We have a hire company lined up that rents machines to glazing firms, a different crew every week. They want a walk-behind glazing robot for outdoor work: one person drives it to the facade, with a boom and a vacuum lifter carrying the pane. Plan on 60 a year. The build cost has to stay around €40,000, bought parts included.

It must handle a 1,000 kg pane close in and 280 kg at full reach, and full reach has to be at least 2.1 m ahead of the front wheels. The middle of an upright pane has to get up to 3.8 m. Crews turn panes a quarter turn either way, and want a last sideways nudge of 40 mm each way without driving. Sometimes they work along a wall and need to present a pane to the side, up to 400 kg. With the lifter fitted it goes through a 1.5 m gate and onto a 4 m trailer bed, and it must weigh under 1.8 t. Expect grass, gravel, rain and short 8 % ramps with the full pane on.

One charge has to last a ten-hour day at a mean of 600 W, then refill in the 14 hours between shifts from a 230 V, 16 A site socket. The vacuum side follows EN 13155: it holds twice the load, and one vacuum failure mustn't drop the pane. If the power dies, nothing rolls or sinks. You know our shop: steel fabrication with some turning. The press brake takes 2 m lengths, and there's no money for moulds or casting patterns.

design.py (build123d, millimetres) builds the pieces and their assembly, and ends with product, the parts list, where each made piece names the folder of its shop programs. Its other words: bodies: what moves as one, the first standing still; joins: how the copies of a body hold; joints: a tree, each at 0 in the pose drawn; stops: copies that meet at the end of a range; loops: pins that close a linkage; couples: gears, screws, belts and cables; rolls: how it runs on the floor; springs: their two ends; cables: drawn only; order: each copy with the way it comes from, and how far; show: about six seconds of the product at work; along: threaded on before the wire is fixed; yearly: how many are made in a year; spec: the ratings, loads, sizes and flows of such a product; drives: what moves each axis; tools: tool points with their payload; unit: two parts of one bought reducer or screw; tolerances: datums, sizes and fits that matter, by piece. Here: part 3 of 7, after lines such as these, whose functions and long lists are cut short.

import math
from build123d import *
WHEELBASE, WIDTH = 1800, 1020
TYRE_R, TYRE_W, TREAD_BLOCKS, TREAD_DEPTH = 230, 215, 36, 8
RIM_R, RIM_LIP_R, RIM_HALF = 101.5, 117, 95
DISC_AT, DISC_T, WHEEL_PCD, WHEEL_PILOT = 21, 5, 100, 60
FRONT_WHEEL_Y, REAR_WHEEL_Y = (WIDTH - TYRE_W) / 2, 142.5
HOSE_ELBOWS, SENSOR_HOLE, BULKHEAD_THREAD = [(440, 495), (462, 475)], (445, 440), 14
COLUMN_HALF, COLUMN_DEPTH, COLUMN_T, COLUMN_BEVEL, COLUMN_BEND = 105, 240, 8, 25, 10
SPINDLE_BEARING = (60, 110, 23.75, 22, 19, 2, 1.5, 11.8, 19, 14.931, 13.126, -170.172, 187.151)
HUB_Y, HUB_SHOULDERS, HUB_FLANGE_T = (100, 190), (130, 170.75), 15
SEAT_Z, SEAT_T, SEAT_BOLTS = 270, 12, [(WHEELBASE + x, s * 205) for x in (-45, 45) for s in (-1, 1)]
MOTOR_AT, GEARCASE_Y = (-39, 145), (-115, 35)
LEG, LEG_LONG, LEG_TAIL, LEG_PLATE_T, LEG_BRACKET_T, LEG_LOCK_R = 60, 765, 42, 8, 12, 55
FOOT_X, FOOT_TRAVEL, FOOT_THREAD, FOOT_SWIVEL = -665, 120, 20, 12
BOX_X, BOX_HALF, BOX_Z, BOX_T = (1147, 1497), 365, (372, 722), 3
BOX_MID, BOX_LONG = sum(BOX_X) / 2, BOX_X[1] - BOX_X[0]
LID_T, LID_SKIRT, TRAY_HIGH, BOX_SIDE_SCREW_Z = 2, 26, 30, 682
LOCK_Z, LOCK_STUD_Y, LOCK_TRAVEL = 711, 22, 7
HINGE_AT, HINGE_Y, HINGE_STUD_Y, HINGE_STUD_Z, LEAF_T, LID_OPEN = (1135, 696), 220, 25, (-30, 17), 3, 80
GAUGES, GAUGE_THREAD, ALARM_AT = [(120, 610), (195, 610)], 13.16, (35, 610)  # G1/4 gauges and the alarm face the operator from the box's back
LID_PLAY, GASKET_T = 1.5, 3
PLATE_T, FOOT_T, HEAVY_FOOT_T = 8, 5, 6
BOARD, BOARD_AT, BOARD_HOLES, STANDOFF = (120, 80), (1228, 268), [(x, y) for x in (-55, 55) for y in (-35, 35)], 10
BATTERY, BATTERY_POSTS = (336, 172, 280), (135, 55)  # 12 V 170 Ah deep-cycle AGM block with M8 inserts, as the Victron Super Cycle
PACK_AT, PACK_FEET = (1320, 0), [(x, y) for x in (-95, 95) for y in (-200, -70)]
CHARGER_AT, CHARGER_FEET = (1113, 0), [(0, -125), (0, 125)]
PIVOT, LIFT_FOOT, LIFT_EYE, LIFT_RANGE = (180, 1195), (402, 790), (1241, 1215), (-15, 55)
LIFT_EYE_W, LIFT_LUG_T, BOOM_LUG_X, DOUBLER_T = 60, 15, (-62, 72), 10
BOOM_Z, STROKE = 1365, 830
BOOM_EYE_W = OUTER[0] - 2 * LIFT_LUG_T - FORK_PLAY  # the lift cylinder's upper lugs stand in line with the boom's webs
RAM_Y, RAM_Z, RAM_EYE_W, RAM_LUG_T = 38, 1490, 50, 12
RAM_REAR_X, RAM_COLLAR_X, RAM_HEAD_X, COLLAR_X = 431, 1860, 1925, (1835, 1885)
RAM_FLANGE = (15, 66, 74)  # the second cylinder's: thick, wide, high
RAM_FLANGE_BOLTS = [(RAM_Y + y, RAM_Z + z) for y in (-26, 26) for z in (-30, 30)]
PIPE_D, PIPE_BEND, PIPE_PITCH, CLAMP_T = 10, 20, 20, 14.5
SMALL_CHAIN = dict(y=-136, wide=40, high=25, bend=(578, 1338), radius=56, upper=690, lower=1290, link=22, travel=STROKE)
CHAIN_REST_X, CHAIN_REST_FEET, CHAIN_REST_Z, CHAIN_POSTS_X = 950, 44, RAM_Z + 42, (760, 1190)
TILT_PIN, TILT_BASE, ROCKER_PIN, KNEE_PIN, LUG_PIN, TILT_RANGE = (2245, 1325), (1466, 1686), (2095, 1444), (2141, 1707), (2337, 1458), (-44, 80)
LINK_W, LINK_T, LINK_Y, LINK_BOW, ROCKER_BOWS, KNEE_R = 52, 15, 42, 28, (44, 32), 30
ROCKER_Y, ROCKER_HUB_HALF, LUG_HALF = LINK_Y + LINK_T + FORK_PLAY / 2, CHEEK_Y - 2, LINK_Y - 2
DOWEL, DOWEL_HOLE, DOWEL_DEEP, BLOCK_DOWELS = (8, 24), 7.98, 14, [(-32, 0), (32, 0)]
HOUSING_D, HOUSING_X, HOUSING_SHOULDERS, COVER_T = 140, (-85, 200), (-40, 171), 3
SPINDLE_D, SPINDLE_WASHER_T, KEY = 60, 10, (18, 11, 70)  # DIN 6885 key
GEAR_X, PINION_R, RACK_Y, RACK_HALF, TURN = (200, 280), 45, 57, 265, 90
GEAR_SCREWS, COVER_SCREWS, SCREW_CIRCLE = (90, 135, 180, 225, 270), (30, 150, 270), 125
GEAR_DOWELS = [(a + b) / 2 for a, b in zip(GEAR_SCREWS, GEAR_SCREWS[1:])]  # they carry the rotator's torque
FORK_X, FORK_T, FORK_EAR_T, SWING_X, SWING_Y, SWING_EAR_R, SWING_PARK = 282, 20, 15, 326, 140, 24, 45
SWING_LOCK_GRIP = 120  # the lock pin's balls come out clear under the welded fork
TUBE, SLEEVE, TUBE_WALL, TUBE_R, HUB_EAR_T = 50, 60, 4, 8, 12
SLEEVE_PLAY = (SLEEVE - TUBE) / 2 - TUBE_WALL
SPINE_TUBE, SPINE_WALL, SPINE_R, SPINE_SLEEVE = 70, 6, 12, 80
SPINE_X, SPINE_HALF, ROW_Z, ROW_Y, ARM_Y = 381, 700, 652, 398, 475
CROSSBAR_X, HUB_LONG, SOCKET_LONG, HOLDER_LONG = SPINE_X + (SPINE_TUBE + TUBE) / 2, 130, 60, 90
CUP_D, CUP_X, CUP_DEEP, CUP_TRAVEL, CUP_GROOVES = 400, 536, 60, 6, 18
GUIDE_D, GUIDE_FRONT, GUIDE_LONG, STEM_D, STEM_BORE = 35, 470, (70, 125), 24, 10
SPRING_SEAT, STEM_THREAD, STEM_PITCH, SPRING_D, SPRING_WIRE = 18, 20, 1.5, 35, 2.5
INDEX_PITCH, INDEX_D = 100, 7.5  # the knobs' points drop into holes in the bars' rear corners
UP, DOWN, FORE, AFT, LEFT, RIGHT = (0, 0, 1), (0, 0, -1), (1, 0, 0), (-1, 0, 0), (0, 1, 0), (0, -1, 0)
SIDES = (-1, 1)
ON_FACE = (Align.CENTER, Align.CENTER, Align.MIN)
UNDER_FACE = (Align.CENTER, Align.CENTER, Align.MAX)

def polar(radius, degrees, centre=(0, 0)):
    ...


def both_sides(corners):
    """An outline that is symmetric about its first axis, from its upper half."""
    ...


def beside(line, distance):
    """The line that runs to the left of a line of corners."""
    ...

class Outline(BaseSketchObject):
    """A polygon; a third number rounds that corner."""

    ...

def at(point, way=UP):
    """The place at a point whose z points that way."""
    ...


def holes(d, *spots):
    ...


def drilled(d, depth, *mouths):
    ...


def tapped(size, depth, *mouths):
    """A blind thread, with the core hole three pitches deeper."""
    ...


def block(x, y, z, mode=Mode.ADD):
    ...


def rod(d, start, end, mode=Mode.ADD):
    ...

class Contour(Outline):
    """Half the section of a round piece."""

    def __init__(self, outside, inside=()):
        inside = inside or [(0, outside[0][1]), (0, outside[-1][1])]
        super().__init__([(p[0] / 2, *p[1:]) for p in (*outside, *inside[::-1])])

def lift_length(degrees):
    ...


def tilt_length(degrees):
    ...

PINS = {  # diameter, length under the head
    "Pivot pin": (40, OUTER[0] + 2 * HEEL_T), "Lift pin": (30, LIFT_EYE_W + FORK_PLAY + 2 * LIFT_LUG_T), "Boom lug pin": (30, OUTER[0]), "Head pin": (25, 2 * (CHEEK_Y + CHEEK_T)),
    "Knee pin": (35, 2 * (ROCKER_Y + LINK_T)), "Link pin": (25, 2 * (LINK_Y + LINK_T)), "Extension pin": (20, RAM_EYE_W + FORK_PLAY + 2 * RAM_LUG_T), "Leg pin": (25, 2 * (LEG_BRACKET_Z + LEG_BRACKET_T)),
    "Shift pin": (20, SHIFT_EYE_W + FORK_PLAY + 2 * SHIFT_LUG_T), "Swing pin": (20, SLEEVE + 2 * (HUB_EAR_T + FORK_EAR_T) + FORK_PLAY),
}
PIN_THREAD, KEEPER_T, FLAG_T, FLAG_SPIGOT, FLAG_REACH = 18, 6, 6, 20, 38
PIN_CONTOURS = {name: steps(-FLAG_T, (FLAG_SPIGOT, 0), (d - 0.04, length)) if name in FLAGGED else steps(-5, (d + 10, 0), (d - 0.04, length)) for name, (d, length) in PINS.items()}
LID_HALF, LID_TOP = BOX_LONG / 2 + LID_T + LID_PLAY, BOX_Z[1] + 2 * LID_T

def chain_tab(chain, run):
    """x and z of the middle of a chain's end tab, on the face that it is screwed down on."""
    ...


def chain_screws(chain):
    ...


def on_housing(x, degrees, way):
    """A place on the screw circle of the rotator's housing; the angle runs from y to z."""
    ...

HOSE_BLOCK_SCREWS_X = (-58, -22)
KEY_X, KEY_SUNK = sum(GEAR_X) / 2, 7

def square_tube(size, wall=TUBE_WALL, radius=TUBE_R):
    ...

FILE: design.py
def make_spine():
    section = square_tube(SPINE_TUBE, SPINE_WALL, SPINE_R)
    with BuildPart() as spine:
        extrude(section, amount=SPINE_HALF, both=True)
        drilled(4, SPINE_WALL, *(at((-SPINE_TUBE / 2, 0, MANIFOLD_Z + s * 28), AFT) for s in SIDES))
    return spine.part


def index_holes(stations, corners):
    radius = TUBE / math.sqrt(2) - TUBE_R * (math.sqrt(2) - 1)
    drilled(INDEX_D, 10, *(at((*polar(radius, corner), z), (*polar(1, corner), 0)) for z in stations for corner in corners))


def make_crossbar():
    section = square_tube(TUBE)
    with BuildPart() as bar:
        extrude(section, amount=ROW_Y + HOLDER_LONG / 2, both=True)
        index_holes([s * (ROW_Y - k * INDEX_PITCH) for s in SIDES for k in range(3)], [225])
    return bar.part


def make_yoke_arm():
    section = square_tube(TUBE)
    with BuildPart() as arm:
        extrude(section.moved(Pos(0, 0, SPINE_SLEEVE / 2 + 1)), amount=ARM_Y + HOLDER_LONG / 2 - SPINE_SLEEVE / 2 - 1)
        index_holes([ARM_Y - k * INDEX_PITCH for k in range(3)], [135, 225])
    return arm.part


MANIFOLD_Z = -150
SLEEVE_CORNER = SLEEVE / math.sqrt(2) - TUBE_R * (math.sqrt(2) - 1)
TUBE_CORNER = (TUBE / 2 - SLEEVE_PLAY) * math.sqrt(2) - TUBE_R * (math.sqrt(2) - 1)


def make_holder_sleeve():
    section = square_tube(SLEEVE)
    with BuildPart() as sleeve:
        extrude(section, amount=HOLDER_LONG / 2, both=True)
        drilled(10.5, 12, at((*polar(SLEEVE_CORNER, 225), 0), (-1, -1, 0)))
    return sleeve.part


def make_knob_boss():
    with BuildPart() as boss:
        Cylinder(10, 12, align=ON_FACE)
        drilled(10, 12, (0, 0, 12))
    return boss.part


def make_stem_guide(length):
    with BuildPart() as guide:
        with BuildSketch():
            Circle(GUIDE_D / 2)
            holes(STEM_D + 0.2, (0, 0))
        extrude(amount=-length)
    return guide.part


def make_cup_stem(guide_length):
    """Its front end is threaded M24x1.5, and bottoms in the cup's disc. Both threads take sealant."""
    length, tip = guide_length + CUP_TRAVEL, SPRING_SEAT + STEM_THREAD
    with BuildPart() as stem:
        with BuildSketch(Plane.XZ):
            Contour([(STEM_D, -length), (STEM_D, tip - 1), (STEM_D - 2, tip)], [(STEM_BORE, -length), (STEM_BORE, tip)])
        revolve(axis=Axis.Z)
        tapped(12, 18, at((0, 0, -length), DOWN))
    return stem.part


SPRING_FITTED = CUP_TRAVEL + SPRING_SEAT


def make_cup_spring():
    with BuildPart() as spring:
        with BuildSketch():
            Circle(SPRING_D / 2)
            holes(SPRING_D - 2 * SPRING_WIRE, (0, 0))
        extrude(amount=SPRING_FITTED)
    return spring.part


# ---------------------------------------------------------------- pins and keepers

def make_pin(name):
    with BuildPart() as pin:
        with BuildSketch(Plane.XZ):
            Contour(PIN_CONTOURS[name])
        revolve(axis=Axis.Z)
        tapped(8, PIN_THREAD, (0, 0, PINS[name][1]))
    return pin.part


def make_pin_flag():
    with BuildPart() as flag:
        with BuildSketch():
            Circle(23)
            with Locations((FLAG_REACH, 0)):
                Circle(10)
            Outline(both_sides([polar(23, 70), polar(10, 70, (FLAG_REACH, 0))]))
            holes(FLAG_SPIGOT + 0.3, (0, 0))
            holes(9, (FLAG_REACH, 0))
        extrude(amount=FLAG_T)
    return flag.part


def make_keeper(d):
    with BuildPart() as keeper:
        Cylinder(d / 2, KEEPER_T, align=ON_FACE)
        with Locations((0, 0, KEEPER_T)):
            CounterSinkHole(4.5, 9, counter_sink_angle=90)
    return keeper.part


def make_end_washer(d, hole, thickness=KEEPER_T):
    with BuildPart() as washer:
        with BuildSketch():
            Circle(d / 2)
            holes(hole, (0, 0))
        extrude(amount=thickness)
    return washer.part

# ---------------------------------------------------------------- bought: fasteners and bearings

# Every screw without a lock nut is set with medium thread lock; those that can't be seen in service or that set a bearing say so in their name.
FASTENERS = {
    "Keeper screw": "ISO10642 M8x20", "Mouth pad screw": "ISO7380 M10x12", "Tail pad screw, thread lock": "ISO7380 M10x12", "Button screw M8": "ISO7380 M8x12",
    "Button screw M6": "ISO7380 M6x10", "Button screw M5": "ISO7380 M5x10", "Clip screw": "ISO7380 M5x6", "Cap screw M5": "ISO4762 M5x12", "Cap screw M6": "ISO4762 M6x10", "Cap screw M8, thread lock": "ISO4762 M8x16",
    "Chain screw": "ISO4762 M6x16", "Pipe clamp screw": "ISO4762 M6x35", "Valve screw": "ISO4762 M6x50", "Port screw": "ISO4762 M6x25", "Flange screw": "ISO4762 M8x25", "Rotator screw": "ISO4762 M8x80",
    "Block screw": "ISO4762 M10x25", "Board screw": "ISO7045 M3x6", "Box bolt": "ISO4017 M8x20", "Hub bolt, thread lock": "ISO4017 M10x20", "Wheel bolt": "ISO4017 M12x20",
    "End bolt, thread lock": "ISO4017 M12x25", "Axle bolt": "ISO4017 M12x30", "Spindle bolt, thread lock": "ISO4017 M16x30",
    "Tiller bolt": "ISO4017 M10x90", "Lock nut M10": "ISO7040 M10", "Lock nut M8": "ISO7040 M8", "Clinch nut": "CLINCH M6", "Clinch stud": "STUD M5x15",
    "Battery rod": "ROD M8x310", "Unit screw": "ISO4762 M6x12", "Manifold screw": "ISO4762 M4x10", "Station screw": "ISO4762 M4x8",
    "Earth screw": "ISO7380 M5x12", "Lock nut M5": "ISO7040 M5", "Lock nut M6": "ISO7040 M6", "Aerial nut": "ISO4035 M12",
}
HEXAGON = {5: (8, 3.5), 6: (10, 4), 8: (13, 5.3), 10: (16, 6.4), 12: (18, 7.5), 16: (24, 10)}  # across flats, head height
LOCK_NUT = {5: (4.7, 6.2), 6: (5.2, 7), 8: (6.8, 9.1), 10: (8.4, 11.4)}  # height of the hexagon, and in all
CAP_HEAD, BUTTON_HEAD = {4: 7, 5: 8.5, 6: 10, 8: 13, 10: 16}, {3: (5.6, 2.4), 5: (9.5, 2.75), 6: (10.5, 3.3), 8: (14, 4.4), 10: (17.5, 5.5)}


def hexagon(flats, z0, z1, mode=Mode.ADD):
    with BuildSketch(Plane.XY.offset(z0), mode=Mode.PRIVATE) as section:
        RegularPolygon(flats / 2, 6, major_radius=False)
    extrude(section.sketch, amount=z1 - z0, mode=mode)


def make_fastener(name):
    standard, size = FASTENERS[name].split()
    d, length = (*map(int, size.lstrip("M").split("x")), 0)[:2]
    with BuildPart() as fastener:
        if standard == "ISO7040":
            hexagon(HEXAGON[d][0], 0, LOCK_NUT[d][0])
            Cylinder(0.7 * d, LOCK_NUT[d][1], align=ON_FACE)
            drilled(d, 2 * d, (0, 0, 2 * d))
        elif standard == "ISO4035":
            hexagon(HEXAGON[d][0], 0, d / 2)
            drilled(d, d, (0, 0, d))
        elif standard == "CLINCH":
            Cylinder(5.5, 4, align=ON_FACE)
            Cylinder(4.35, 0.9, align=UNDER_FACE)
            drilled(d, 6, (0, 0, 4))
        else:
            Cylinder(d / 2, length, align=ON_FACE if standard == "STUD" else UNDER_FACE)
        if standard == "ISO4017":
            hexagon(HEXAGON[d][0], 0, HEXAGON[d][1])
        if standard == "ISO4762":
            Cylinder(CAP_HEAD[d] / 2, d, align=ON_FACE)
            hexagon(0.8 * d, 0.45 * d, d, Mode.SUBTRACT)
        if standard in ("ISO7380", "ISO7045"):
            wide, high = BUTTON_HEAD[d]
            with BuildSketch(Plane.XZ):
                Contour([(wide, 0), (wide, 0.15 * high), (0.85 * wide, 0.6 * high), (0.45 * wide, high)])
            revolve(axis=Axis.Z)
            hexagon(0.6 * d, 0.3 * high, high, Mode.SUBTRACT)
        if standard == "ISO10642":
            Cone(d / 2, 1.12 * d, 0.62 * d, align=UNDER_FACE)
            hexagon(0.62 * d, -0.4 * d, 0, Mode.SUBTRACT)
    return fastener.part


def make_bearing_cup(bearing):
    """The outer ring of a taper roller bearing, with its back on z = 0."""
    _, outside, _, _, cup, _, corner, _, _, angle, _, apex, _ = bearing
    slope = math.tan(math.radians(angle))
    with BuildPart() as ring:
        Cylinder(outside / 2, cup, align=ON_FACE)
        fillet(ring.edges().filter_by(GeomType.CIRCLE).sort_by(Axis.Z)[0], corner)
        Cone(0.04 - apex * slope, 0.04 + (cup - apex) * slope, cup, align=ON_FACE, mode=Mode.SUBTRACT)
    return ring.part


def make_bearing_cone(bearing):
    """The inner ring with its rollers and cage."""
    bore, outside, width, cone, _, corner, _, roller, rollers, angle, lean, apex, reach = bearing
    taper, slope, long = math.tan(math.radians(angle - lean)), math.tan(math.radians(2 * lean - angle)), 0.68 * cone
    low, high = width - 0.87 * cone, width - 0.19 * cone
    r_low, r_high = ((z - apex) * slope + 0.05 for z in (low, high))
    cage, flare = (bore + outside) / 4 + 0.2 * roller, 0.41 * cone * math.tan(math.radians(lean))
    with BuildPart() as ring:
        with Locations((0, 0, (low + high) / 2)):
            Cone(cage - flare, cage + flare, 0.82 * cone)
            Cone(cage - flare - 0.12 * roller, cage + flare - 0.12 * roller, 0.82 * cone, mode=Mode.SUBTRACT)
        with Locations(*(Rot(0, 0, 360 * k / rollers) * Pos(0, 0, apex) * Rot(0, lean, 0) * Pos(0, 0, reach) for k in range(rollers))):
            Cone((reach - long / 2) * taper, (reach + long / 2) * taper, long)
        with BuildSketch(Plane.XZ):
            Polygon((bore / 2, width - cone), (r_low + 0.12 * roller, width - cone), (r_low + 0.12 * roller, low), (r_low, low), (r_high, high),
                    (r_high + 0.35 * roller, high), (r_high + 0.35 * roller, width), (bore / 2, width), align=None)
        revolve(axis=Axis.Z)
        fillet(ring.edges().filter_by(GeomType.CIRCLE).group_by(Axis.Z)[-1].sort_by(SortBy.RADIUS)[0], corner)
    return ring.part


def make_shaft_seal(shaft, seat, width):
    with BuildPart() as seal:
        with BuildSketch(Plane.XZ):
            Outline([(seat / 2, 0), (seat / 2, width), (shaft / 2 + 1.5, width), (shaft / 2, 2), (shaft / 2, 1), (shaft / 2 + 1.5, 1), (shaft / 2 + 3, width - 2), (seat / 2 - 1.5, width - 2), (seat / 2 - 1.5, 0)])
        revolve(axis=Axis.Z)
    return seal.part


def make_flanged_bush(bore, outside, length, flange, flange_t):
    with BuildPart() as bush:
        with BuildSketch(Plane.XZ):
            Contour([(outside, flange_t - length), (outside, 0), (flange, 0), (flange, flange_t)], [(bore + 0.05, flange_t - length), (bore + 0.05, flange_t)])
        revolve(axis=Axis.Z)
    return bush.part


def make_ring(bore, outside, length):
    """A plain bush, or a pack of shims."""
    with BuildPart() as ring:
        with BuildSketch():
            Circle(outside / 2)
            holes(bore, (0, 0))
        extrude(amount=-length)
    return ring.part


def make_dowel():
    """ISO 8734, with its lead on z = 0."""
    (d, length), lead = DOWEL, 1.6
    with BuildPart() as dowel:
        with Locations((0, 0, lead)):
            Cylinder(d / 2, length - lead, align=ON_FACE)
        fillet(dowel.edges().sort_by(Axis.Z)[-1], 0.08 * d)
        Cone(d / 2 - lead * math.tan(math.radians(15)), d / 2, lead, align=ON_FACE)
    return dowel.part


NIPPLE_THREAD = 5.5


def make_grease_nipple():
    """DIN 71412 A, with the ball that closes it."""
    top = 10.5
    with BuildPart() as nipple:
        Cylinder(3, NIPPLE_THREAD, align=UNDER_FACE)
        chamfer(nipple.edges().group_by(Axis.Z)[0], 0.6)
        with BuildSketch():
            RegularPolygon(3.5, 6, major_radius=False, rotation=30)
        extrude(amount=3)
        with BuildSketch(Plane.XZ):
            Contour([(6, 3), (4.9, 4.4), (4.9, 5.8), (6.5, 6.8), (6.5, 7.9), (3.2, top)])
        revolve(axis=Axis.Z)
        drilled(2, 0.5, (0, 0, top))
        with Locations((0, 0, top - 0.9)):
            Sphere(0.9)
        drilled(2.5, NIPPLE_THREAD + 3, (0, 0, 3))
    return nipple.part


def make_hose_ferrule():
    with BuildPart() as ferrule:
        with BuildSketch(Plane.XZ):
            Contour([(35.8, -COLUMN_T), (35.8, 0), (41, 0), (41, 3), (35.8, 3), (35.8, 55)], [(29, -COLUMN_T), (29, 55)])
        revolve(axis=Axis.Z)
    return ferrule.part


def make_grommet(bore, hole, wall):
    """Its lip snaps behind the wall."""
    with BuildPart() as grommet:
        with BuildSketch(Plane.XZ):
            Contour([(hole - 1, -wall - 3), (hole + 1.4, -wall - 0.5), (hole + 1.4, -wall), (hole, -wall), (hole, 0), (hole + 5, 0), (hole + 5, 3), (hole, 6)], [(bore, -wall - 3), (bore, 6)])
        revolve(axis=Axis.Z)
    return grommet.part


def make_hub_cap():
    """Its drawn skirt is sold 0.25 over the bore and springs in as it is driven home; the fitted size is drawn"""
    with BuildPart() as cap:
        with BuildSketch(Plane.XZ):
            Contour([(52.05, -4.5), (52.05, 0), (56, 0), (56, 2), (50, 2), (46, 14, 5), (0, 14)], [(50, -4.5), (50, 0.5), (48, 1), (44, 13, 4), (0, 13)])
        revolve(axis=Axis.Z)
    return cap.part


def make_key(wide, high, long):
    with BuildPart() as key:
        with BuildSketch():
            SlotOverall(long, wide)
        extrude(amount=high)
    return key.part


def make_star_knob(d, high, thread, stud, point=0):
    """DIN 6336; without a stud it has a threaded bush. The stud may end in a dog point."""
    with BuildPart() as knob:
        Cylinder(max(0.18 * d, thread / 2 + 4), high / 2, align=ON_FACE)
        with BuildSketch(Plane.XY.offset(high / 2)):
            Outline([(*polar(d * (0.56 if k % 2 else 0.33), k * 180 / 7), d * (0.08 if k % 2 else 0.05)) for k in range(14)])
        extrude(amount=0.38 * high)
        with Locations((0, 0, 0.88 * high)):
            Cone(0.34 * d, 0.22 * d, 0.12 * high, align=ON_FACE)
        if stud:
            Cylinder(thread / 2, stud, align=UNDER_FACE)
        else:
            drilled(thread, 20, at((0, 0, 0), DOWN))
        if point:
            rod(point, (0, 0, -stud - 5), (0, 0, -stud))
    return knob.part


def make_standoff():
    with BuildPart() as standoff:
        hexagon(5.5, 0, STANDOFF)
        Cylinder(1.5, 4.5, align=UNDER_FACE)
        drilled(3, 6, (0, 0, STANDOFF))
    return standoff.part


def make_tube_plug(size=TUBE, wall=TUBE_WALL, radius=TUBE_R):
    inside = size - 2 * wall
    with BuildPart() as plug:
        with BuildSketch():
            RectangleRounded(size, size, radius)
        extrude(amount=4, taper=20)
        with BuildSketch():
            RectangleRounded(inside, inside, radius - wall)
            Rectangle(inside - 8, inside - 8, mode=Mode.SUBTRACT)
        extrude(amount=-14)
    return plug.part


def make_hinge_base():
    """The box's half of a torque hinge about y. The leaf's heel meets the bar under the knuckle."""
    wall = BOX_X[0] - HINGE_AT[0]
    with BuildPart() as base:
        block((wall - LEAF_T, wall), (-40, 40), (-42, -9))
        block((0, wall), (-40, 40), (-14, -9))
        for s in SIDES:
            rod(16, (0, s * 20, 0), (0, s * 40, 0))
            block((0, 7), (s * 20, s * 40), (-9, 0))
        rod(8, (0, -20, 0), (0, 20, 0))
        drilled(5.5, LEAF_T, *(at((wall, s * HINGE_STUD_Y, HINGE_STUD_Z[0]), FORE) for s in SIDES))
    return base.part


def make_hinge_leaf():
    skirt = BOX_MID - LID_HALF - HINGE_AT[0]
    with BuildPart() as leaf:
        with BuildSketch(Plane.XZ):
            Circle(8)
            Outline([(0, 0), polar(14, 270 - LID_OPEN), polar(14, 245 - LID_OPEN), polar(7, 215 - LID_OPEN)])
            Outline([(0, 7), (skirt - LEAF_T, 10), (skirt, 10), (skirt, 3), (7, 0)])
            holes(8.1, (0, 0))
        extrude(amount=19.8, both=True)
        block((skirt - LEAF_T, skirt), (-40, 40), (8, 25))
        drilled(5.5, LEAF_T, *(at((skirt, s * HINGE_STUD_Y, HINGE_STUD_Z[1]), FORE) for s in SIDES))
    return leaf.part


def make_lock_body():
    with BuildPart() as body:
        with BuildSketch():
            SlotOverall(2 * LOCK_STUD_Y + 14, 20)
            holes(5.5, *((s * LOCK_STUD_Y, 0) for s in SIDES))
        extrude(amount=LEAF_T)
        Cylinder(10, 18, align=ON_FACE)
        rod(8.1, (0, 0, 0), (0, 0, 18), Mode.SUBTRACT)
        rod(13, (0, 0, 3), (0, 0, 6 + LOCK_TRAVEL), Mode.SUBTRACT)
    return body.part


def make_lock_bolt():
    tip = -LID_T - LID_PLAY - BOX_T - 1
    with BuildPart() as bolt:
        with BuildSketch(Plane.XZ):
            Contour([(6, tip), (8, tip + 1), (8, 3), (12.5, 3), (12.5, 6), (8, 6), (8, 18.5), (17, 18.5), (17, 23, 1.5)])
        revolve(axis=Axis.Z)
        block((-1, 1), (-4, 4), (20, 23), Mode.SUBTRACT)
    return bolt.part


PLUNGER_TRAVEL, PLUNGER_SENSOR = 10, 24


def make_plunger_body():
    with BuildPart() as body:
        hexagon(24, 0, 8)
        rod(20, (0, 0, -LEG_BRACKET_T), (0, 0, 20))
        rod(8, (0, 0, 14), (PLUNGER_SENSOR, 0, 14))
        rod(12.1, (0, 0, -LEG_BRACKET_T), (0, 0, 20), Mode.SUBTRACT)
        rod(16, (0, 0, 0), (0, 0, 4 + PLUNGER_TRAVEL), Mode.SUBTRACT)
    return body.part


def make_plunger_pin():
    with BuildPart() as pin:
        with BuildSketch(Plane.XZ):
            tip = -LEG_BRACKET_T - LEG_PLATE_T + 0.25
            Contour([(10, tip), (12, tip + 1), (12, 0), (15.5, 0), (15.5, 4), (12, 4), (12, 20.5), (20, 20.5), (20, 30), (33, 34), (33, 40), (22, 44)])
        revolve(axis=Axis.Z)
    return pin.part


def make_lock_pin():
    length = SWING_LOCK_GRIP
    with BuildPart() as pin:
        with BuildSketch(Plane.XZ):
            Contour([(16, -length - 10), (19.9, -length - 7), (19.9, 0), (30, 0), (30, 6), (18, 8), (18, 36), (8, 36), (8, 42)])
        revolve(axis=Axis.Z)
        rod(14, (0, -30, 26), (0, 30, 26))
    return pin.part


FOOT_LOW, FOOT_TOP = -LEG / 2 - 18, LEG / 2 + FOOT_TRAVEL + 20
FOOT_BALL = FOOT_LOW - 15


def make_screw_foot():
    with BuildPart() as foot:
        with BuildSketch(Plane.XZ):
            Contour([(13, FOOT_BALL), (13, FOOT_LOW - 3), (FOOT_THREAD, FOOT_LOW), (FOOT_THREAD, FOOT_TOP)])
        revolve(axis=Axis.Z)
        with Locations((0, 0, FOOT_BALL)):
            Sphere(10)
    return foot.part


def make_foot_base():
    """About the middle of its ball."""
    with BuildPart() as base:
        with BuildSketch(Plane.XZ):
            Contour([(78, -13), (78, -8), (34, -4), (26, 6)])
        revolve(axis=Axis.Z)
        Sphere(10.05, mode=Mode.SUBTRACT)
    return base.part


# ---------------------------------------------------------------- bought: wheels and drive axle

RIM_LINE = [(RIM_LIP_R, RIM_HALF), (RIM_LIP_R - 3, RIM_HALF - 9), (RIM_R, RIM_HALF - 11), (RIM_R, 55), (88, 40)]
WHEEL_BOLTS = [polar(WHEEL_PCD / 2, 30 + 90 * k) for k in range(4)]


def make_rim():
    line = both_sides(RIM_LINE)
    with BuildPart() as rim:
        with BuildSketch(Plane.XZ):
            Outline([*line, *beside(line, -3)[::-1]])
        revolve(axis=Axis.Z)
        with BuildSketch(Plane.XY.offset(DISC_AT)):
            Circle(86)
            holes(WHEEL_PILOT + 0.3, (0, 0))
            holes(13, *WHEEL_BOLTS)
        extrude(amount=DISC_T)
        rod(9, (*polar(93, 75), 46), (*polar(72, 75), 70))
    return rim.part


def make_tyre():
    half = TYRE_W / 2
    grooves = (74, 45, 15)
    tread = [p for z in grooves for p in ((TYRE_R, z + 2), (TYRE_R - TREAD_DEPTH + 1, z + 2), (TYRE_R - TREAD_DEPTH + 1, z - 2), (TYRE_R, z - 2))]
    outside = [(RIM_R, 66), *RIM_LINE[2:0:-1], (RIM_LIP_R + 1, RIM_HALF + 2), (150, half, 50), (205, half, 30), (TYRE_R, 88, 16), *tread]
    inside = [(212, 76, 20), (192, half - 12, 20), (152, half - 12, 30), (116, 68)]
    zigzag = [(9 * (-1) ** k, z) for k, z in enumerate((-115, *(-g for g in grooves), *grooves[::-1], 115))]
    with BuildPart() as tyre:
        with BuildSketch(Plane.XZ):
            Outline([*both_sides(outside), *((c[0], -c[1], *c[2:]) for c in inside[::-1]), *inside])
        revolve(axis=Axis.Z)
        with BuildSketch(Plane.YZ.offset(TYRE_R - TREAD_DEPTH), mode=Mode.PRIVATE) as groove:
            Outline([*((t + 4, z) for t, z in zigzag), *((t - 4, z) for t, z in zigzag[::-1])])
        cutter = extrude(groove.sketch, amount=12, mode=Mode.PRIVATE)
        with PolarLocations(0, TREAD_BLOCKS, 180 / TREAD_BLOCKS):
            add(cutter, mode=Mode.SUBTRACT)
    return tyre.part


HUB_FACE = FRONT_WHEEL_Y + DISC_AT
AXLE_PAD_T = 18


def make_transaxle_case():
    """Split gear case with two stages and a differential, axle tubes, hub bearing housings and mounting pads."""
    top = SEAT_Z - TYRE_R
    with BuildPart() as case:
        for grow, y0, y1 in ((0, *GEARCASE_Y), (8, -52, -28)):
            with BuildSketch(Plane.XZ.offset(-y1)):
                Circle(97 + grow)
                with Locations(MOTOR_AT):
                    Circle(72 + grow)
                make_hull()
            extrude(amount=y1 - y0)
        for s in SIDES:
            rod(60, (0, 0, 0), (0, s * 360, 0))
            rod(110, (0, 0, 0), (0, GEARCASE_Y[s > 0] + s * 12, 0))
            rod(96, (0, s * 345, 0), (0, s * (HUB_FACE - HUB_FLANGE_T - 2), 0))
            block((-60, 60), (s * 175, s * 235), (top - AXLE_PAD_T, top))
            rod(70, (0, s * 365, 0), (0, s * 395, 0), Mode.SUBTRACT)
        rod(35.1, (0, -WIDTH / 2, 0), (0, WIDTH / 2, 0), Mode.SUBTRACT)
        drilled(13.5, AXLE_PAD_T, *((x - WHEELBASE, y, top) for x, y in SEAT_BOLTS))
    return case.part


def make_half_shaft():
    with BuildPart() as shaft:
        with BuildSketch(Plane.XZ):
            Contour([(35, 20), (35, 365.1), (69.9, 365.1), (69.9, 394.9), (35, 394.9), (35, HUB_FACE - HUB_FLANGE_T), (130, HUB_FACE - HUB_FLANGE_T), (130, HUB_FACE), (WHEEL_PILOT, HUB_FACE), (WHEEL_PILOT, HUB_FACE + 12), (20, HUB_FACE + 12), (20, HUB_FACE + 30)])
        revolve(axis=Axis.Z)
        hexagon(32, HUB_FACE + 12, HUB_FACE + 26)
        drilled(12, HUB_FLANGE_T, *((*p, HUB_FACE) for p in WHEEL_BOLTS))
    return shaft.part


MOTOR_LONG, BRAKE_LONG, MOTOR_TERMINALS, BRAKE_SOCKET = 160, 42, 92, 89


def make_drive_motor():
    with BuildPart() as motor:
        with BuildSketch(Plane.XZ):
            Contour([(140, 0), (140, 14), *((d, z + dz) for z in range(20, 140, 15) for d, dz in ((140, 0), (150, 0), (150, 9), (140, 9))), (140, MOTOR_LONG)])
        revolve(axis=Axis.Z)
        block((-MOTOR_TERMINALS, -60), (-18, 18), (20, 110))  # terminal box
    return motor.part


def make_drive_brake():
    with BuildPart() as brake:
        with BuildSketch(Plane.XZ):
            Contour([(150, 0), (150, 8), (132, 8), (132, 14), (150, 14), (150, 38), (50, 38), (50, BRAKE_LONG)])
        revolve(axis=Axis.Z)
        rod(16, (-BRAKE_SOCKET, 0, 24), (-50, 0, 24))  # socket
    return brake.part


# ---------------------------------------------------------------- bought: hydraulics

LIFT_LENGTHS, TILT_LENGTHS = [lift_length(a) for a in (LIFT_RANGE[0], 0, LIFT_RANGE[1])], [tilt_length(a) for a in (TILT_RANGE[0], 0, TILT_RANGE[1])]
RAM_LENGTH = RAM_COLLAR_X - RAM_REAR_X
CYLINDERS = {  # along x from the barrel's pin; lengths are from pin to pin: closed, as drawn, open
    # Each eye, the barrel's and then the rod's, has its bore, radius and width. A valve has its side, its start, the port at the barrel's other end and the y of its pipe.
    "Lift": dict(bore=80, tube=92, rod=40, eyes=[(34, 30, LIFT_EYE_W), (34, 30, BOOM_EYE_W)], barrel=(46, 765), piston=50, lengths=LIFT_LENGTHS, valve=(-1, 55, 715, 17)),
    "Tilt": dict(bore=75, tube=85, rod=30, eyes=[(28, 22, 2 * ROCKER_HUB_HALF), (39, 28, 2 * LINK_Y - 5)], barrel=(24, 470), piston=24, lengths=TILT_LENGTHS, valve=(1, 15, 425, 17)),
    "First": dict(bore=50, tube=60, rod=36, eyes=[(20.05, 22, RAM_EYE_W)] * 2, barrel=(31, 1390), piston=40, lengths=[RAM_LENGTH, RAM_LENGTH, RAM_LENGTH + STROKE], valve=(1, 1255, 75, 0)),
    "Second": dict(bore=50, tube=60, rod=30, eyes=[None, None], barrel=(-1325, 0), piston=40, lengths=[RAM_HEAD_X - COLLAR_X[1] + s * STROKE for s in (0, 0, 1)], valve=(1, -1290, -75, -18)),
}
NIPPLES = {("Lift", 0): -1, ("Lift", 1): -1, ("Tilt", 1): 1}  # the eyes that are greased, from above (1) or below
CHAIN_REST_BOSSES = [(x - COLLAR_X[1], 0, CHAIN_REST_Z - RAM_Z) for x in (*(CHAIN_REST_X + s * CHAIN_REST_FEET for s in SIDES), *CHAIN_POSTS_X)]
# The second cylinder's barrel is flanged, so its eye floats: up and down on a bronze block, and sideways on the pin. The pads alone carry the inner boom
EYE_BLOCK, EYE_W, EYE_FLOAT, EYE_WALLS = 34, 36, 3, (6, 14, 8)  # walls: behind, ahead, above and below
CYLINDER_BASE, VALVE_PAD, VALVE_GRIP = 14, 14, 16


def eye_place(kind, end):
    return Pos(end * CYLINDERS[kind]["lengths"][1], 0, 0)


def nipple_seat(kind, end):
    side = NIPPLES[kind, end]
    return eye_place(kind, end) * at((0, 0, side * CYLINDERS[kind]["eyes"][end][1]), (0, 0, side))


def cylinder_eye(kind, end, neck_to):
    x, (bore, radius, width) = eye_place(kind, end).position.X, CYLINDERS[kind]["eyes"][end]
    rod(2 * radius, (x, -width / 2, 0), (x, width / 2, 0))
    rod(CYLINDERS[kind]["rod"], (x, 0, 0), (neck_to, 0, 0))
    rod(bore, (x, -width / 2, 0), (x, width / 2, 0), Mode.SUBTRACT)
    if (kind, end) in NIPPLES:
        drilled(6, radius, nipple_seat(kind, end))


def slotted_eye(x, neck_to, d):
    (behind, ahead, above), half, high = EYE_WALLS, EYE_BLOCK / 2, EYE_BLOCK / 2 + EYE_FLOAT
    with BuildSketch(Plane.XZ, mode=Mode.PRIVATE) as eye:
        Outline(both_sides([(x - half - behind, high + above, 5), (x + half + ahead, high + above, 12)]))
        with Locations((x, 0)):
            Rectangle(EYE_BLOCK + 0.1, 2 * high, mode=Mode.SUBTRACT)
    extrude(eye.sketch, amount=EYE_W / 2, both=True)
    rod(d, (x - half - behind, 0, 0), (neck_to, 0, 0))


def port_screws(kind, rise=0):
    """The two screws that hold a valve on its barrel's port pad."""
    r, (side, start, *_) = CYLINDERS[kind]["tube"] / 2, CYLINDERS[kind]["valve"]
    return [at((start + x, 0, side * (r + VALVE_PAD + rise)), (0, 0, side)) for x in (24, 56)]


def make_barrel(kind):
    c = CYLINDERS[kind]
    (start, end), (closed, _, opened) = c["barrel"], c["lengths"]
    with BuildPart() as barrel:
        with BuildSketch(Plane.XY):
            r = c["tube"] / 2
            Outline([(start, 0), (start, r, 5), (end - 44, r), (end - 42, r - 1.5), (end - 40, r), (end, r, 3), (end, 0)])
        revolve(axis=Axis.X)
        if c["eyes"][0]:
            cylinder_eye(kind, 0, start)
        else:
            thick, wide, high = RAM_FLANGE
            block((-thick, 0), (-wide / 2, wide / 2), (-high / 2, high / 2))
            for foot in CHAIN_REST_BOSSES:
                rod(18, (foot[0], 0, 0), foot)
            drilled(6, 10, *CHAIN_REST_BOSSES)
            drilled(8, 15, *(at((0, y - RAM_Y, z - RAM_Z), FORE) for y, z in RAM_FLANGE_BOLTS))
        side, valve, port, _ = c["valve"]
        block((valve + 15, valve + 65), (-14, 14), (0, side * (r + VALVE_PAD)))
        rod(22, (port, 0, 0), (port, 0, side * (r + 4)))
        drilled(6, 12, *port_screws(kind))
        room = start + CYLINDER_BASE
        rod(c["bore"], (room, 0, 0), (room + c["piston"] + opened - closed, 0, 0), Mode.SUBTRACT)
        rod(c["rod"] + 0.1, (room, 0, 0), (end, 0, 0), Mode.SUBTRACT)
    return barrel.part


def make_piston_rod(kind):
    c = CYLINDERS[kind]
    closed, drawn, _ = c["lengths"]
    piston = c["barrel"][0] + CYLINDER_BASE + drawn - closed
    with BuildPart() as piston_rod:
        rod(c["bore"] - 0.1, (piston, 0, 0), (piston + c["piston"], 0, 0))
        if c["eyes"][1]:
            cylinder_eye(kind, 1, piston)
        else:
            slotted_eye(drawn, piston, c["rod"])
    return piston_rod.part


def make_eye_block():
    """Its lips hold it in the eye."""
    half = EYE_BLOCK / 2
    with BuildPart() as slider:
        Box(EYE_BLOCK, EYE_W + 0.4, EYE_BLOCK)
        for s in SIDES:
            block((-half, half + 6), (s * (EYE_W / 2 + 0.2), s * (EYE_W / 2 + 3)), (-half, half))
        rod(PINS["Head pin"][0] + 0.05, (0, -EYE_W, 0), (0, EYE_W, 0), Mode.SUBTRACT)
    return slider.part


# The side shift's cylinder is a catalogue one
SHIFT_RAM_BORE = 40  # bore
SHIFT_RAM_ROD = 25  # rod diameter
SHIFT_RAM_CLOSED = 275  # from pin to pin, closed
SHIFT_RAM_TUBE = 50  # tube's outside diameter
SHIFT_RAM_PIN = 20  # pin diameter
SHIFT_RAM_EYE = 40  # eye's or fork's outside diameter
SHIFT_RAM_EYE_W = 25  # width of the eye or fork, along the pin
SHIFT_RAM_SLOT = 0  # gap in the fork (0 = an eye)
SHIFT_RAM_NECK = 24.0  # from a pin to the shoulder behind it
SHIFT_RAM_BASE = 18  # thickness of the base
SHIFT_RAM_PISTON = 32  # length of the piston
SHIFT_RAM_GLAND = 65.0  # length of the gland that guides the rod
SHIFT_RAM_PORT = 13.2  # port thread's outside diameter


def shift_ram_helper(x, way):
    with BuildPart() as end:  # an eye, or a fork when SLOT isn't 0
        with Locations(Location((x, 0, 0), (90, 0, 0))):
            Cylinder(SHIFT_RAM_EYE / 2, SHIFT_RAM_EYE_W)
        with Locations((x + way * SHIFT_RAM_NECK / 2, 0, 0)):
            Box(SHIFT_RAM_NECK, SHIFT_RAM_EYE_W, SHIFT_RAM_EYE * 0.8)
        with Locations(Location((x, 0, 0), (90, 0, 0))):
            Cylinder(SHIFT_RAM_PIN / 2 + 0.1, SHIFT_RAM_EYE_W, mode=Mode.SUBTRACT)
        if SHIFT_RAM_SLOT:
            with Locations((x, 0, 0)):
                Box(SHIFT_RAM_EYE + 3, SHIFT_RAM_SLOT, SHIFT_RAM_EYE + 3, mode=Mode.SUBTRACT)
    return end.part


def make_shift_ram_barrel():
    front = SHIFT_RAM_CLOSED - SHIFT_RAM_NECK - 12
    with BuildPart() as barrel:
        with Locations(Location(((SHIFT_RAM_NECK + front) / 2, 0, 0), (0, 90, 0))):
            Cylinder(SHIFT_RAM_TUBE / 2, front - SHIFT_RAM_NECK)
        chamfer(barrel.edges().filter_by(GeomType.CIRCLE), 2)
        with BuildSketch(Plane.YZ.offset(front - 10)):
            Circle(SHIFT_RAM_TUBE / 2)
            Circle(SHIFT_RAM_TUBE / 2 - 1, mode=Mode.SUBTRACT)
        extrude(amount=1.5, mode=Mode.SUBTRACT)  # the joint of the screwed gland
        for x in (SHIFT_RAM_NECK + SHIFT_RAM_BASE + 4, front - SHIFT_RAM_GLAND):  # oil ports
            with Locations((x, 0, SHIFT_RAM_TUBE / 4 + 5)):
                Cylinder(SHIFT_RAM_PORT / 2 + 4, SHIFT_RAM_TUBE / 2 + 10)
            with Locations((x, 0, SHIFT_RAM_TUBE / 2 + 4)):
                Cylinder(SHIFT_RAM_PORT / 2, 12, mode=Mode.SUBTRACT)
        with Locations(Location(((SHIFT_RAM_NECK + SHIFT_RAM_BASE + front - SHIFT_RAM_GLAND) / 2, 0, 0), (0, 90, 0))):
            Cylinder(SHIFT_RAM_BORE / 2, front - SHIFT_RAM_GLAND - SHIFT_RAM_NECK - SHIFT_RAM_BASE, mode=Mode.SUBTRACT)
        with Locations(Location((front - SHIFT_RAM_GLAND / 2, 0, 0), (0, 90, 0))):
            Cylinder(SHIFT_RAM_ROD / 2 + 0.05, SHIFT_RAM_GLAND + 2, mode=Mode.SUBTRACT)
        add(shift_ram_helper(0, 1))
    return barrel.part


def make_shift_ram_rod():
    tail = SHIFT_RAM_NECK + SHIFT_RAM_BASE
    with BuildPart() as rod:
        with Locations(Location((tail + SHIFT_RAM_PISTON / 2, 0, 0), (0, 90, 0))):
            Cylinder(SHIFT_RAM_BORE / 2 - 0.05, SHIFT_RAM_PISTON)
        with Locations(Location(((tail + SHIFT_RAM_CLOSED - SHIFT_RAM_NECK + 2) / 2, 0, 0), (0, 90, 0))):
            Cylinder(SHIFT_RAM_ROD / 2, SHIFT_RAM_CLOSED - SHIFT_RAM_NECK + 2 - tail)
        add(shift_ram_helper(SHIFT_RAM_CLOSED, -1))
    return rod.part


def bent_line(d, radius, *points):
    with BuildPart(mode=Mode.PRIVATE) as line:
        with BuildLine():
            FilletPolyline(*points, radius=radius)
        with BuildSketch(Plane(points[0], z_dir=Vector(points[1]) - Vector(points[0]))):
            Circle(d / 2)
        sweep()
    add(line.part)


def make_holding_valve(kind):
    """The valve block on a barrel's base port, above (1) or below it, with its cartridges and the pipe to the rod end."""
    r, (side, start, port, y) = CYLINDERS[kind]["tube"] / 2, CYLINDERS[kind]["valve"]
    with BuildPart() as valve:
        block((start, start + 105), (-24, 24), (side * (r + VALVE_PAD), side * (r + 44)))
        rod(20, (start - 18, 0, side * (r + 29)), (start + 123, 0, side * (r + 29)))
        rod(10, (start - 34, 0, side * (r + 29)), (start + 139, 0, side * (r + 29)))
        bent_line(10, 14, (start + 100, y, side * (r + 21)), (port - 70, y, side * (r + 21)), (port, 0, side * (r + 21)), (port, 0, side * (r + 4)))
        drilled(6.6, 30, *port_screws(kind, 30))
        drilled(11, 30 - VALVE_GRIP, *port_screws(kind, 30))
    return valve.part


EXTENSION_TAB = [(RAM_COLLAR_X - chain_tab(SMALL_CHAIN, "upper")[0], -y - RAM_Y, chain_tab(SMALL_CHAIN, "upper")[1] - RAM_Z) for y in chain_screws(SMALL_CHAIN)]


def make_extension_valve():
    """Holding valve of the first extension cylinder, with the sequence valve that feeds the second; x runs rearward from the barrel's pin."""
    rear, front, r = RAM_COLLAR_X - 620, RAM_COLLAR_X - 742, CYLINDERS["First"]["tube"] / 2
    near, far, low, high = -SMALL_CHAIN["y"] + SMALL_CHAIN["wide"] / 2 - RAM_Y, 92 - RAM_Y, 1418 - RAM_Z, 1458 - RAM_Z
    tab_x, _, tab_z = EXTENSION_TAB[0]
    with BuildPart() as valve:
        block((front, rear), (far, near), (low, high))
        block((tab_x - 20, tab_x + 20), (near - SMALL_CHAIN["wide"], near), (tab_z, low))
        rod(20, (front - 18, 78, -52), (rear + 18, 78, -52))
        rod(9, (front - 38, 78, -52), (rear + 34, 78, -52))
        for x in (front + 35, front + 70):
            rod(19, (x, 78, high), (x, 78, high + 28))
            bent_line(12, 22, (x, 78, high), (x, 78, r + 22), (x, 0, r + 22))
        block((front - 10, rear + 85), (-14, 14), (r + VALVE_PAD, r + VALVE_PAD + VALVE_GRIP))
        bent_line(12, 14, (front, 0, r + 22), (75, 0, r + 22), (75, 0, r + 4))
        drilled(6.6, VALVE_GRIP, *port_screws("First", VALVE_GRIP))
        rod(19, (110, 0, r + 22), (160, 0, r + 22))
        block((350, 415), (-14, 14), (r, r + 35))  # the block that feeds the barrel's base, on its foot
        block((350, 405), (-22, 22), (r + 35, r + 85))
        rod(14, (372, 22, r + 72), (372, 27, r + 72))
        for z in (low + 8, high - 8):
            rod(9, ((front + rear) / 2, near, z), ((front + rear) / 2, near + 3, z))  # plugs
        drilled(6, 10, *(at(p, DOWN) for p in EXTENSION_TAB))
    return valve.part


RACK_LONG, RACK_TRAVEL, RACK_D = 300, math.radians(TURN) * PINION_R, 55
RACK_PAD_X, RACK_PORT = GEAR_X[0] - 2, (KEY_X, RACK_Y + 36, -215)
RACK_VALVE_SCREWS = [at((RACK_PAD_X, RACK_Y, z), AFT) for z in (170, 220)]

def make_rotator_body():
    rear, front = GEAR_X
    with BuildPart() as body:
        rod(HOUSING_D - 2, (rear, 0, 0), (front, 0, 0))
        rod(109.9, (rear - 4, 0, 0), (rear, 0, 0))
        block((rear + 4, front - 4), (20, RACK_Y + 35), (-62, 62))
        rod(RACK_D + 10, (KEY_X, RACK_Y, -RACK_HALF), (KEY_X, RACK_Y, RACK_HALF))
        for s in SIDES:
            rod(RACK_D + 14, (KEY_X, RACK_Y, s * (RACK_HALF - 36)), (KEY_X, RACK_Y, s * (RACK_HALF - 6)))
        block((RACK_PAD_X, KEY_X), (RACK_Y - 14, RACK_Y + 14), (160, 229))
        drilled(6, 12, *RACK_VALVE_SCREWS)
        rod(20, (KEY_X, RACK_Y, RACK_PORT[2]), RACK_PORT)
        rod(76.1, (rear - 4, 0, 0), (front, 0, 0), Mode.SUBTRACT)
        rod(2 * PINION_R + 2, (KEY_X - 26, 0, 0), (KEY_X + 26, 0, 0), Mode.SUBTRACT)
        rod(RACK_D, (KEY_X, RACK_Y, -RACK_LONG / 2 - RACK_TRAVEL), (KEY_X, RACK_Y, RACK_LONG / 2 + RACK_TRAVEL), Mode.SUBTRACT)
        drilled(9, front - rear, *(on_housing(front, a, FORE) for a in GEAR_SCREWS))
        drilled(14, 14, *(on_housing(front, a, FORE) for a in GEAR_SCREWS))
        drilled(DOWEL[0] + 0.06, DOWEL_DEEP, *(on_housing(rear, a, AFT) for a in GEAR_DOWELS))
    return body.part


def make_rotator_pinion():
    rear = HOUSING_SHOULDERS[1] + SPINDLE_BEARING[2]
    with BuildPart() as pinion:
        rod(76, (rear, 0, 0), (FORK_X, 0, 0))
        rod(2 * PINION_R - 1, (KEY_X - 25, 0, 0), (KEY_X + 25, 0, 0))
        rod(SPINDLE_D + 0.06, (rear, 0, 0), (FORK_X, 0, 0), Mode.SUBTRACT)
        block((rear, FORK_X), (-KEY[0] / 2, KEY[0] / 2), (0, SPINDLE_D / 2 - KEY_SUNK + KEY[1] + 0.3), Mode.SUBTRACT)
    return pinion.part


def make_rotator_rack():
    with BuildPart() as rack:
        Cylinder(RACK_D / 2 - 0.05, RACK_LONG)
        block((-RACK_D, RACK_D), (-RACK_D, PINION_R - RACK_Y), (-108, 108), Mode.SUBTRACT)
    return rack.part


def make_rotator_valve():
    """On the rack cylinder's port pad, with a steel pipe to each of its ends."""
    x, (_, y, z) = RACK_PAD_X - 15, RACK_PORT
    with BuildPart() as valve:
        block((RACK_PAD_X - 30, RACK_PAD_X), (RACK_Y - 18, RACK_Y + 18), (150, 245))
        rod(12, (RACK_PAD_X - 44, RACK_Y, 195), (x, RACK_Y, 195))
        bent_line(10, 10, (x, RACK_Y, 240), (x, RACK_Y, RACK_HALF + 16), (KEY_X, RACK_Y, RACK_HALF + 16), (KEY_X, RACK_Y, RACK_HALF))
        bent_line(10, 10, (x, RACK_Y, 195), (x, y + 14, 195), (KEY_X, y + 14, 140), (KEY_X, y + 14, z), RACK_PORT)
        drilled(6.6, 30, *(p * Pos(0, 0, 30) for p in RACK_VALVE_SCREWS))
        drilled(11, 30 - VALVE_GRIP, *(p * Pos(0, 0, 30) for p in RACK_VALVE_SCREWS))
    return valve.part


def make_hose_block():
    with BuildPart() as junction:
        block((-72, -8), (-30, 30), (-44, 0))
        for y in (-19, 19):
            rod(16, (-40, y, -60), (-40, y, -44))
        drilled(6.6, 44, *((x, 0, 0) for x in HOSE_BLOCK_SCREWS_X))
    return junction.part


def make_power_pack():
    with BuildPart() as pack:
        block((-115, 115), (-10, 244), (0, 188))
        fillet(pack.edges().filter_by(Axis.Y), 14)
        block((-110, 110), (-215, -10), (0, HEAVY_FOOT_T))
        block((-62, 62), (-62, -10), (HEAVY_FOOT_T, 160))
        rod(130, (0, -235, 92), (0, -62, 92))
        rod(110, (0, -255, 92), (0, -235, 92))
        filler = BOX_MID - PACK_AT[0], 35  # its neck rises through the slot into the box, where the oil is topped up and the filter in it is changed
        rod(38, (*filler, 180), (*filler, 430))
        rod(42, (*filler, 430), (*filler, 455))
        drilled(9, HEAVY_FOOT_T, *((x, y, HEAVY_FOOT_T) for x, y in PACK_FEET))
    return pack.part


def make_pipe_clamp_half():
    with BuildPart() as clamp:
        block((-15, 15), (-20, 20), (-CLAMP_T, 0))
        chamfer(clamp.edges().filter_by(Axis.X).group_by(Axis.Z)[0], 3)
        for s in SIDES:
            rod(PIPE_D, (-15, s * PIPE_PITCH / 2, 0), (15, s * PIPE_PITCH / 2, 0), Mode.SUBTRACT)
        drilled(6.6, CLAMP_T, (0, 0, 0))
    return clamp.part


def make_pipe_fitting(kind):
    """A cutting-ring fitting for 10 mm pipe, ISO 8434-1 10L, whose end lies at the origin."""
    with BuildPart() as fitting:
        hexagon(19, -9, 6)
        if kind == "elbow":
            block((-8, 8), (-8, 8), (4, 19))
            rod(14, (-45, 0, 11), (0, 0, 11))
        else:
            rod(14, (0, 0, 4), (0, 0, 55 if kind == "coupler" else 28))
        if kind == "coupler":
            rod(21, (0, 0, 10), (0, 0, 36))
        drilled(PIPE_D, 9, at((0, 0, -9), DOWN))
    return fitting.part


UNION_ENDS, ELBOW_END = (-28, 16), (30, 0, 17)


def make_bulkhead_fitting(elbow):
    """ISO 8434-1 8L. It bears on the wall at z = 0, and takes a hose's swivel nut on each end."""
    with BuildPart() as fitting:
        hexagon(19, 0, 6)
        rod(BULKHEAD_THREAD, (0, 0, UNION_ENDS[0]), (0, 0, UNION_ENDS[1]))
        if elbow:
            block((-8, 8), (-8, 8), (9, 25))
            rod(BULKHEAD_THREAD, (0, 0, ELBOW_END[2]), ELBOW_END)
            rod(6, (0, 0, ELBOW_END[2]), ELBOW_END, Mode.SUBTRACT)
        rod(6, (0, 0, UNION_ENDS[0]), (0, 0, ELBOW_END[2] + 3), Mode.SUBTRACT)
    return fitting.part


def make_bulkhead_nut():
    with BuildPart() as nut:
        hexagon(19, 0, 6)
        drilled(BULKHEAD_THREAD, 6, (0, 0, 6))
    return nut.part


def chain_run(chain, run):
    """The rear end and the height of the links that stay straight over the whole stroke."""
    x, z = chain["bend"]
    return (x, z + chain["radius"]) if run == "upper" else (min(x + chain["travel"] / 2, chain[run] - 2 * chain["link"]), z - chain["radius"])


def make_chain_links(chain, run):
    """An end bracket with the links that stay straight. The links that roll are among the cables"""
    (x, z), half, wide = chain_run(chain, run), chain["high"] / 2, chain["wide"] / 2
    count = round((chain[run] - x) / chain["link"])
    pitch = (chain[run] - x) / count
    edge = [(x, half), *((x + k * pitch + dx, out) for k in range(1, count) for dx, out in ((-2, half), (0, half - 4), (2, half))), (chain[run], half)]
    (tab_x, tab_z), way = chain_tab(chain, run), -1 if run == "upper" and chain is SMALL_CHAIN else 1
    with BuildPart() as links:
        with BuildSketch(Plane.XZ):
            with Locations((0, z)):
                Outline(both_sides(edge))
        extrude(amount=wide, both=True)
        block((tab_x - 21, tab_x + 20), (-wide, wide), (tab_z, tab_z + 3 * way))
        drilled(6.6, 3, *(at((tab_x, y - chain["y"], tab_z + 3 * way), (0, 0, way)) for y in chain_screws(chain)))
    return links.part


# ---------------------------------------------------------------- bought: vacuum

def make_cup_plate():
    with BuildPart() as plate:
        with BuildSketch(Plane.XZ):
            floor = SPRING_SEAT + STEM_THREAD
            Contour([(STEM_D + 4, 0), (STEM_D + 4, SPRING_SEAT), (60, SPRING_SEAT), (66, 28), (190, 31), (200, 35), (300, 36), (300, 42)],
                    [(STEM_D + 0.1, 0), (STEM_D + 0.1, SPRING_SEAT), (STEM_D, SPRING_SEAT), (STEM_D, floor), (7, floor), (7, 42)])
        revolve(axis=Axis.Z)
    return plate.part


def make_cup_rubber():
    r, face = CUP_D / 2, CUP_DEEP - 3
    ribs = [p for k in range(8) for x in [163 - 19 * k] for p in ((x + 4, face), (x, face - (1 if k % 2 else 1.6)), (x - 4, face))]
    with BuildPart() as rubber:
        with BuildSketch(Plane.XZ):
            Outline([(3.5, 42), (150, 42), (150, 36), (168, 38), (r, CUP_DEEP - 4), (r, CUP_DEEP), (r - 14, CUP_DEEP - 1), (r - 16, face - 4), (r - 20, face - 4), (r - 21, face), *ribs, (14, face), (12, 47), (3.5, 47)])
        revolve(axis=Axis.Z)
        with BuildSketch(Plane.XY.offset(face - 2)):
            with PolarLocations(r / 2 + 4, CUP_GROOVES):
                Rectangle(r - 52, 2.5)
        extrude(amount=2, mode=Mode.SUBTRACT)
    return rubber.part


def make_stem_fitting():
    with BuildPart() as fitting:
        hexagon(30, 0, 9)
        rod(12, (0, 0, -14), (0, 0, 0))
        rod(15, (0, 0, 9), (0, 0, 30))
        drilled(7, 44, (0, 0, 30))
    return fitting.part


def make_vacuum_manifold():
    with BuildPart() as manifold:
        block((-26, 0), (-20, 20), (-20, 20))
        block((-6, 0), (-14, 14), (-36, 36))
        for s in SIDES:
            rod(12, (-19, s * 13, -34), (-19, s * 13, 0))
            rod(13, (-40, s * 10, 0), (-26, s * 10, 0))
            for z in (-9, 9):
                rod(13, (-16, s * 20, z), (-16, s * 34, z))
        drilled(4.5, 6, *(at((0, 0, s * 28), FORE) for s in SIDES))
    return manifold.part


GAUGE_D, GAUGE_NECK, GAUGE_FACE, GAUGE_STUD, GAUGE_TEE = 62, 8, 30.5, 11, 30


def make_vacuum_gauge():
    with BuildPart() as gauge:
        with BuildSketch(Plane.XZ):
            Contour([(GAUGE_D - 2, GAUGE_NECK, 2), (GAUGE_D - 2, GAUGE_FACE - 1), (GAUGE_D, GAUGE_FACE - 1), (GAUGE_D, GAUGE_FACE + 5, 0.9), (GAUGE_D - 5, GAUGE_FACE + 5), (GAUGE_D - 5, GAUGE_FACE)])
        revolve(axis=Axis.Z)
        Box(14, 14, GAUGE_NECK, align=ON_FACE)
        Cylinder(GAUGE_THREAD / 2, GAUGE_STUD, align=UNDER_FACE)
        drilled(2.5, GAUGE_STUD, (0, 0, 0))
        with BuildSketch(Plane.XY.offset(GAUGE_FACE)):
            Circle(3)
        extrude(amount=1.2)
        with BuildSketch(Plane.XY.offset(GAUGE_FACE + 0.7)):
            Outline([polar(1.5, 45), polar(1.5, 225), polar(22, 315)])  # pointer
        extrude(amount=0.5)
    return gauge.part


def make_gauge_dial():
    with BuildPart() as dial:
        with BuildSketch(Plane.XY.offset(GAUGE_FACE)):
            Circle(GAUGE_D / 2 - 2.6)
            holes(6.2, (0, 0))
            with PolarLocations(24, 11, -45, 270, endpoint=True):
                Rectangle(4, 0.8, mode=Mode.SUBTRACT)
        extrude(amount=0.5)
    return dial.part


def make_gauge_tee():  # it is the gauge's nut, and takes two hoses
    with BuildPart() as tee:
        hexagon(19, 0, 14)
        rod(12, (0, 0, 14), (0, 0, GAUGE_TEE))
        rod(12, (-16, 0, GAUGE_TEE - 7), (0, 0, GAUGE_TEE - 7))
        drilled(GAUGE_THREAD, 11, at((0, 0, 0), DOWN))
        drilled(4, GAUGE_TEE, (0, 0, GAUGE_TEE))
        rod(4, (-16, 0, GAUGE_TEE - 7), (0, 0, GAUGE_TEE - 7), Mode.SUBTRACT)
    return tee.part


def make_vacuum_alarm():  # with the sounder's grille below and the flasher above
    with BuildPart() as alarm:
        block((-34, 0), (-32, 32), (-46, 46))
        fillet(alarm.edges().filter_by(Axis.X), 6)
        rod(26, (-34, 0, 22), (-44, 0, 22))
        for z in range(-34, -3, 6):
            block((-34, -32), (-18, 18), (z - 1.5, z + 1.5), Mode.SUBTRACT)
        drilled(5, 12, *(at((0, 0, s * 35), FORE) for s in SIDES))
    return alarm.part


# ---------------------------------------------------------------- bought: electrics and controls

BATTERY_TERMINALS, TERMINAL_FUSE_HIGH = [(s * BATTERY_POSTS[0], BATTERY_POSTS[1], BATTERY[2] + 12) for s in SIDES], 18


def make_battery():
    long, wide, high = BATTERY
    with BuildPart() as battery:
        Box(long, wide, high, align=ON_FACE)
        fillet(battery.edges().filter_by(Axis.Z), 8)
        for top in BATTERY_TERMINALS:
            rod(22, (*top[:2], high), top)
            drilled(8, 12, top)
    return battery.part


def make_terminal_fuse():
    with BuildPart() as fuse:
        Box(24, 24, TERMINAL_FUSE_HIGH, align=ON_FACE)
        fillet(fuse.edges().filter_by(Axis.Z), 4)
        Cylinder(4, 10, align=UNDER_FACE)
    return fuse.part


def make_charger():
    with BuildPart() as charger:
        block((-25, 25), (-136, 136), (0, HEAVY_FOOT_T))
        block((-25, 25), (-110, 110), (HEAVY_FOOT_T, 150))
        for y in range(-90, 91, 20):
            block((-25, -15), (y - 5, y + 5), (15, 150), Mode.SUBTRACT)
        drilled(9, HEAVY_FOOT_T, *((0, y, HEAVY_FOOT_T) for _, y in CHARGER_FEET))
    return charger.part


UNIT_HIGH = {"Traction inverter": 70, "Pump controller": 62, "Main contactor": 80, "Fuse block": 40, "Machine controller": 48, "Valve bank": 70,
             "Vacuum pump": 110, "Vacuum valve": 75, "Vacuum reservoir": 300}
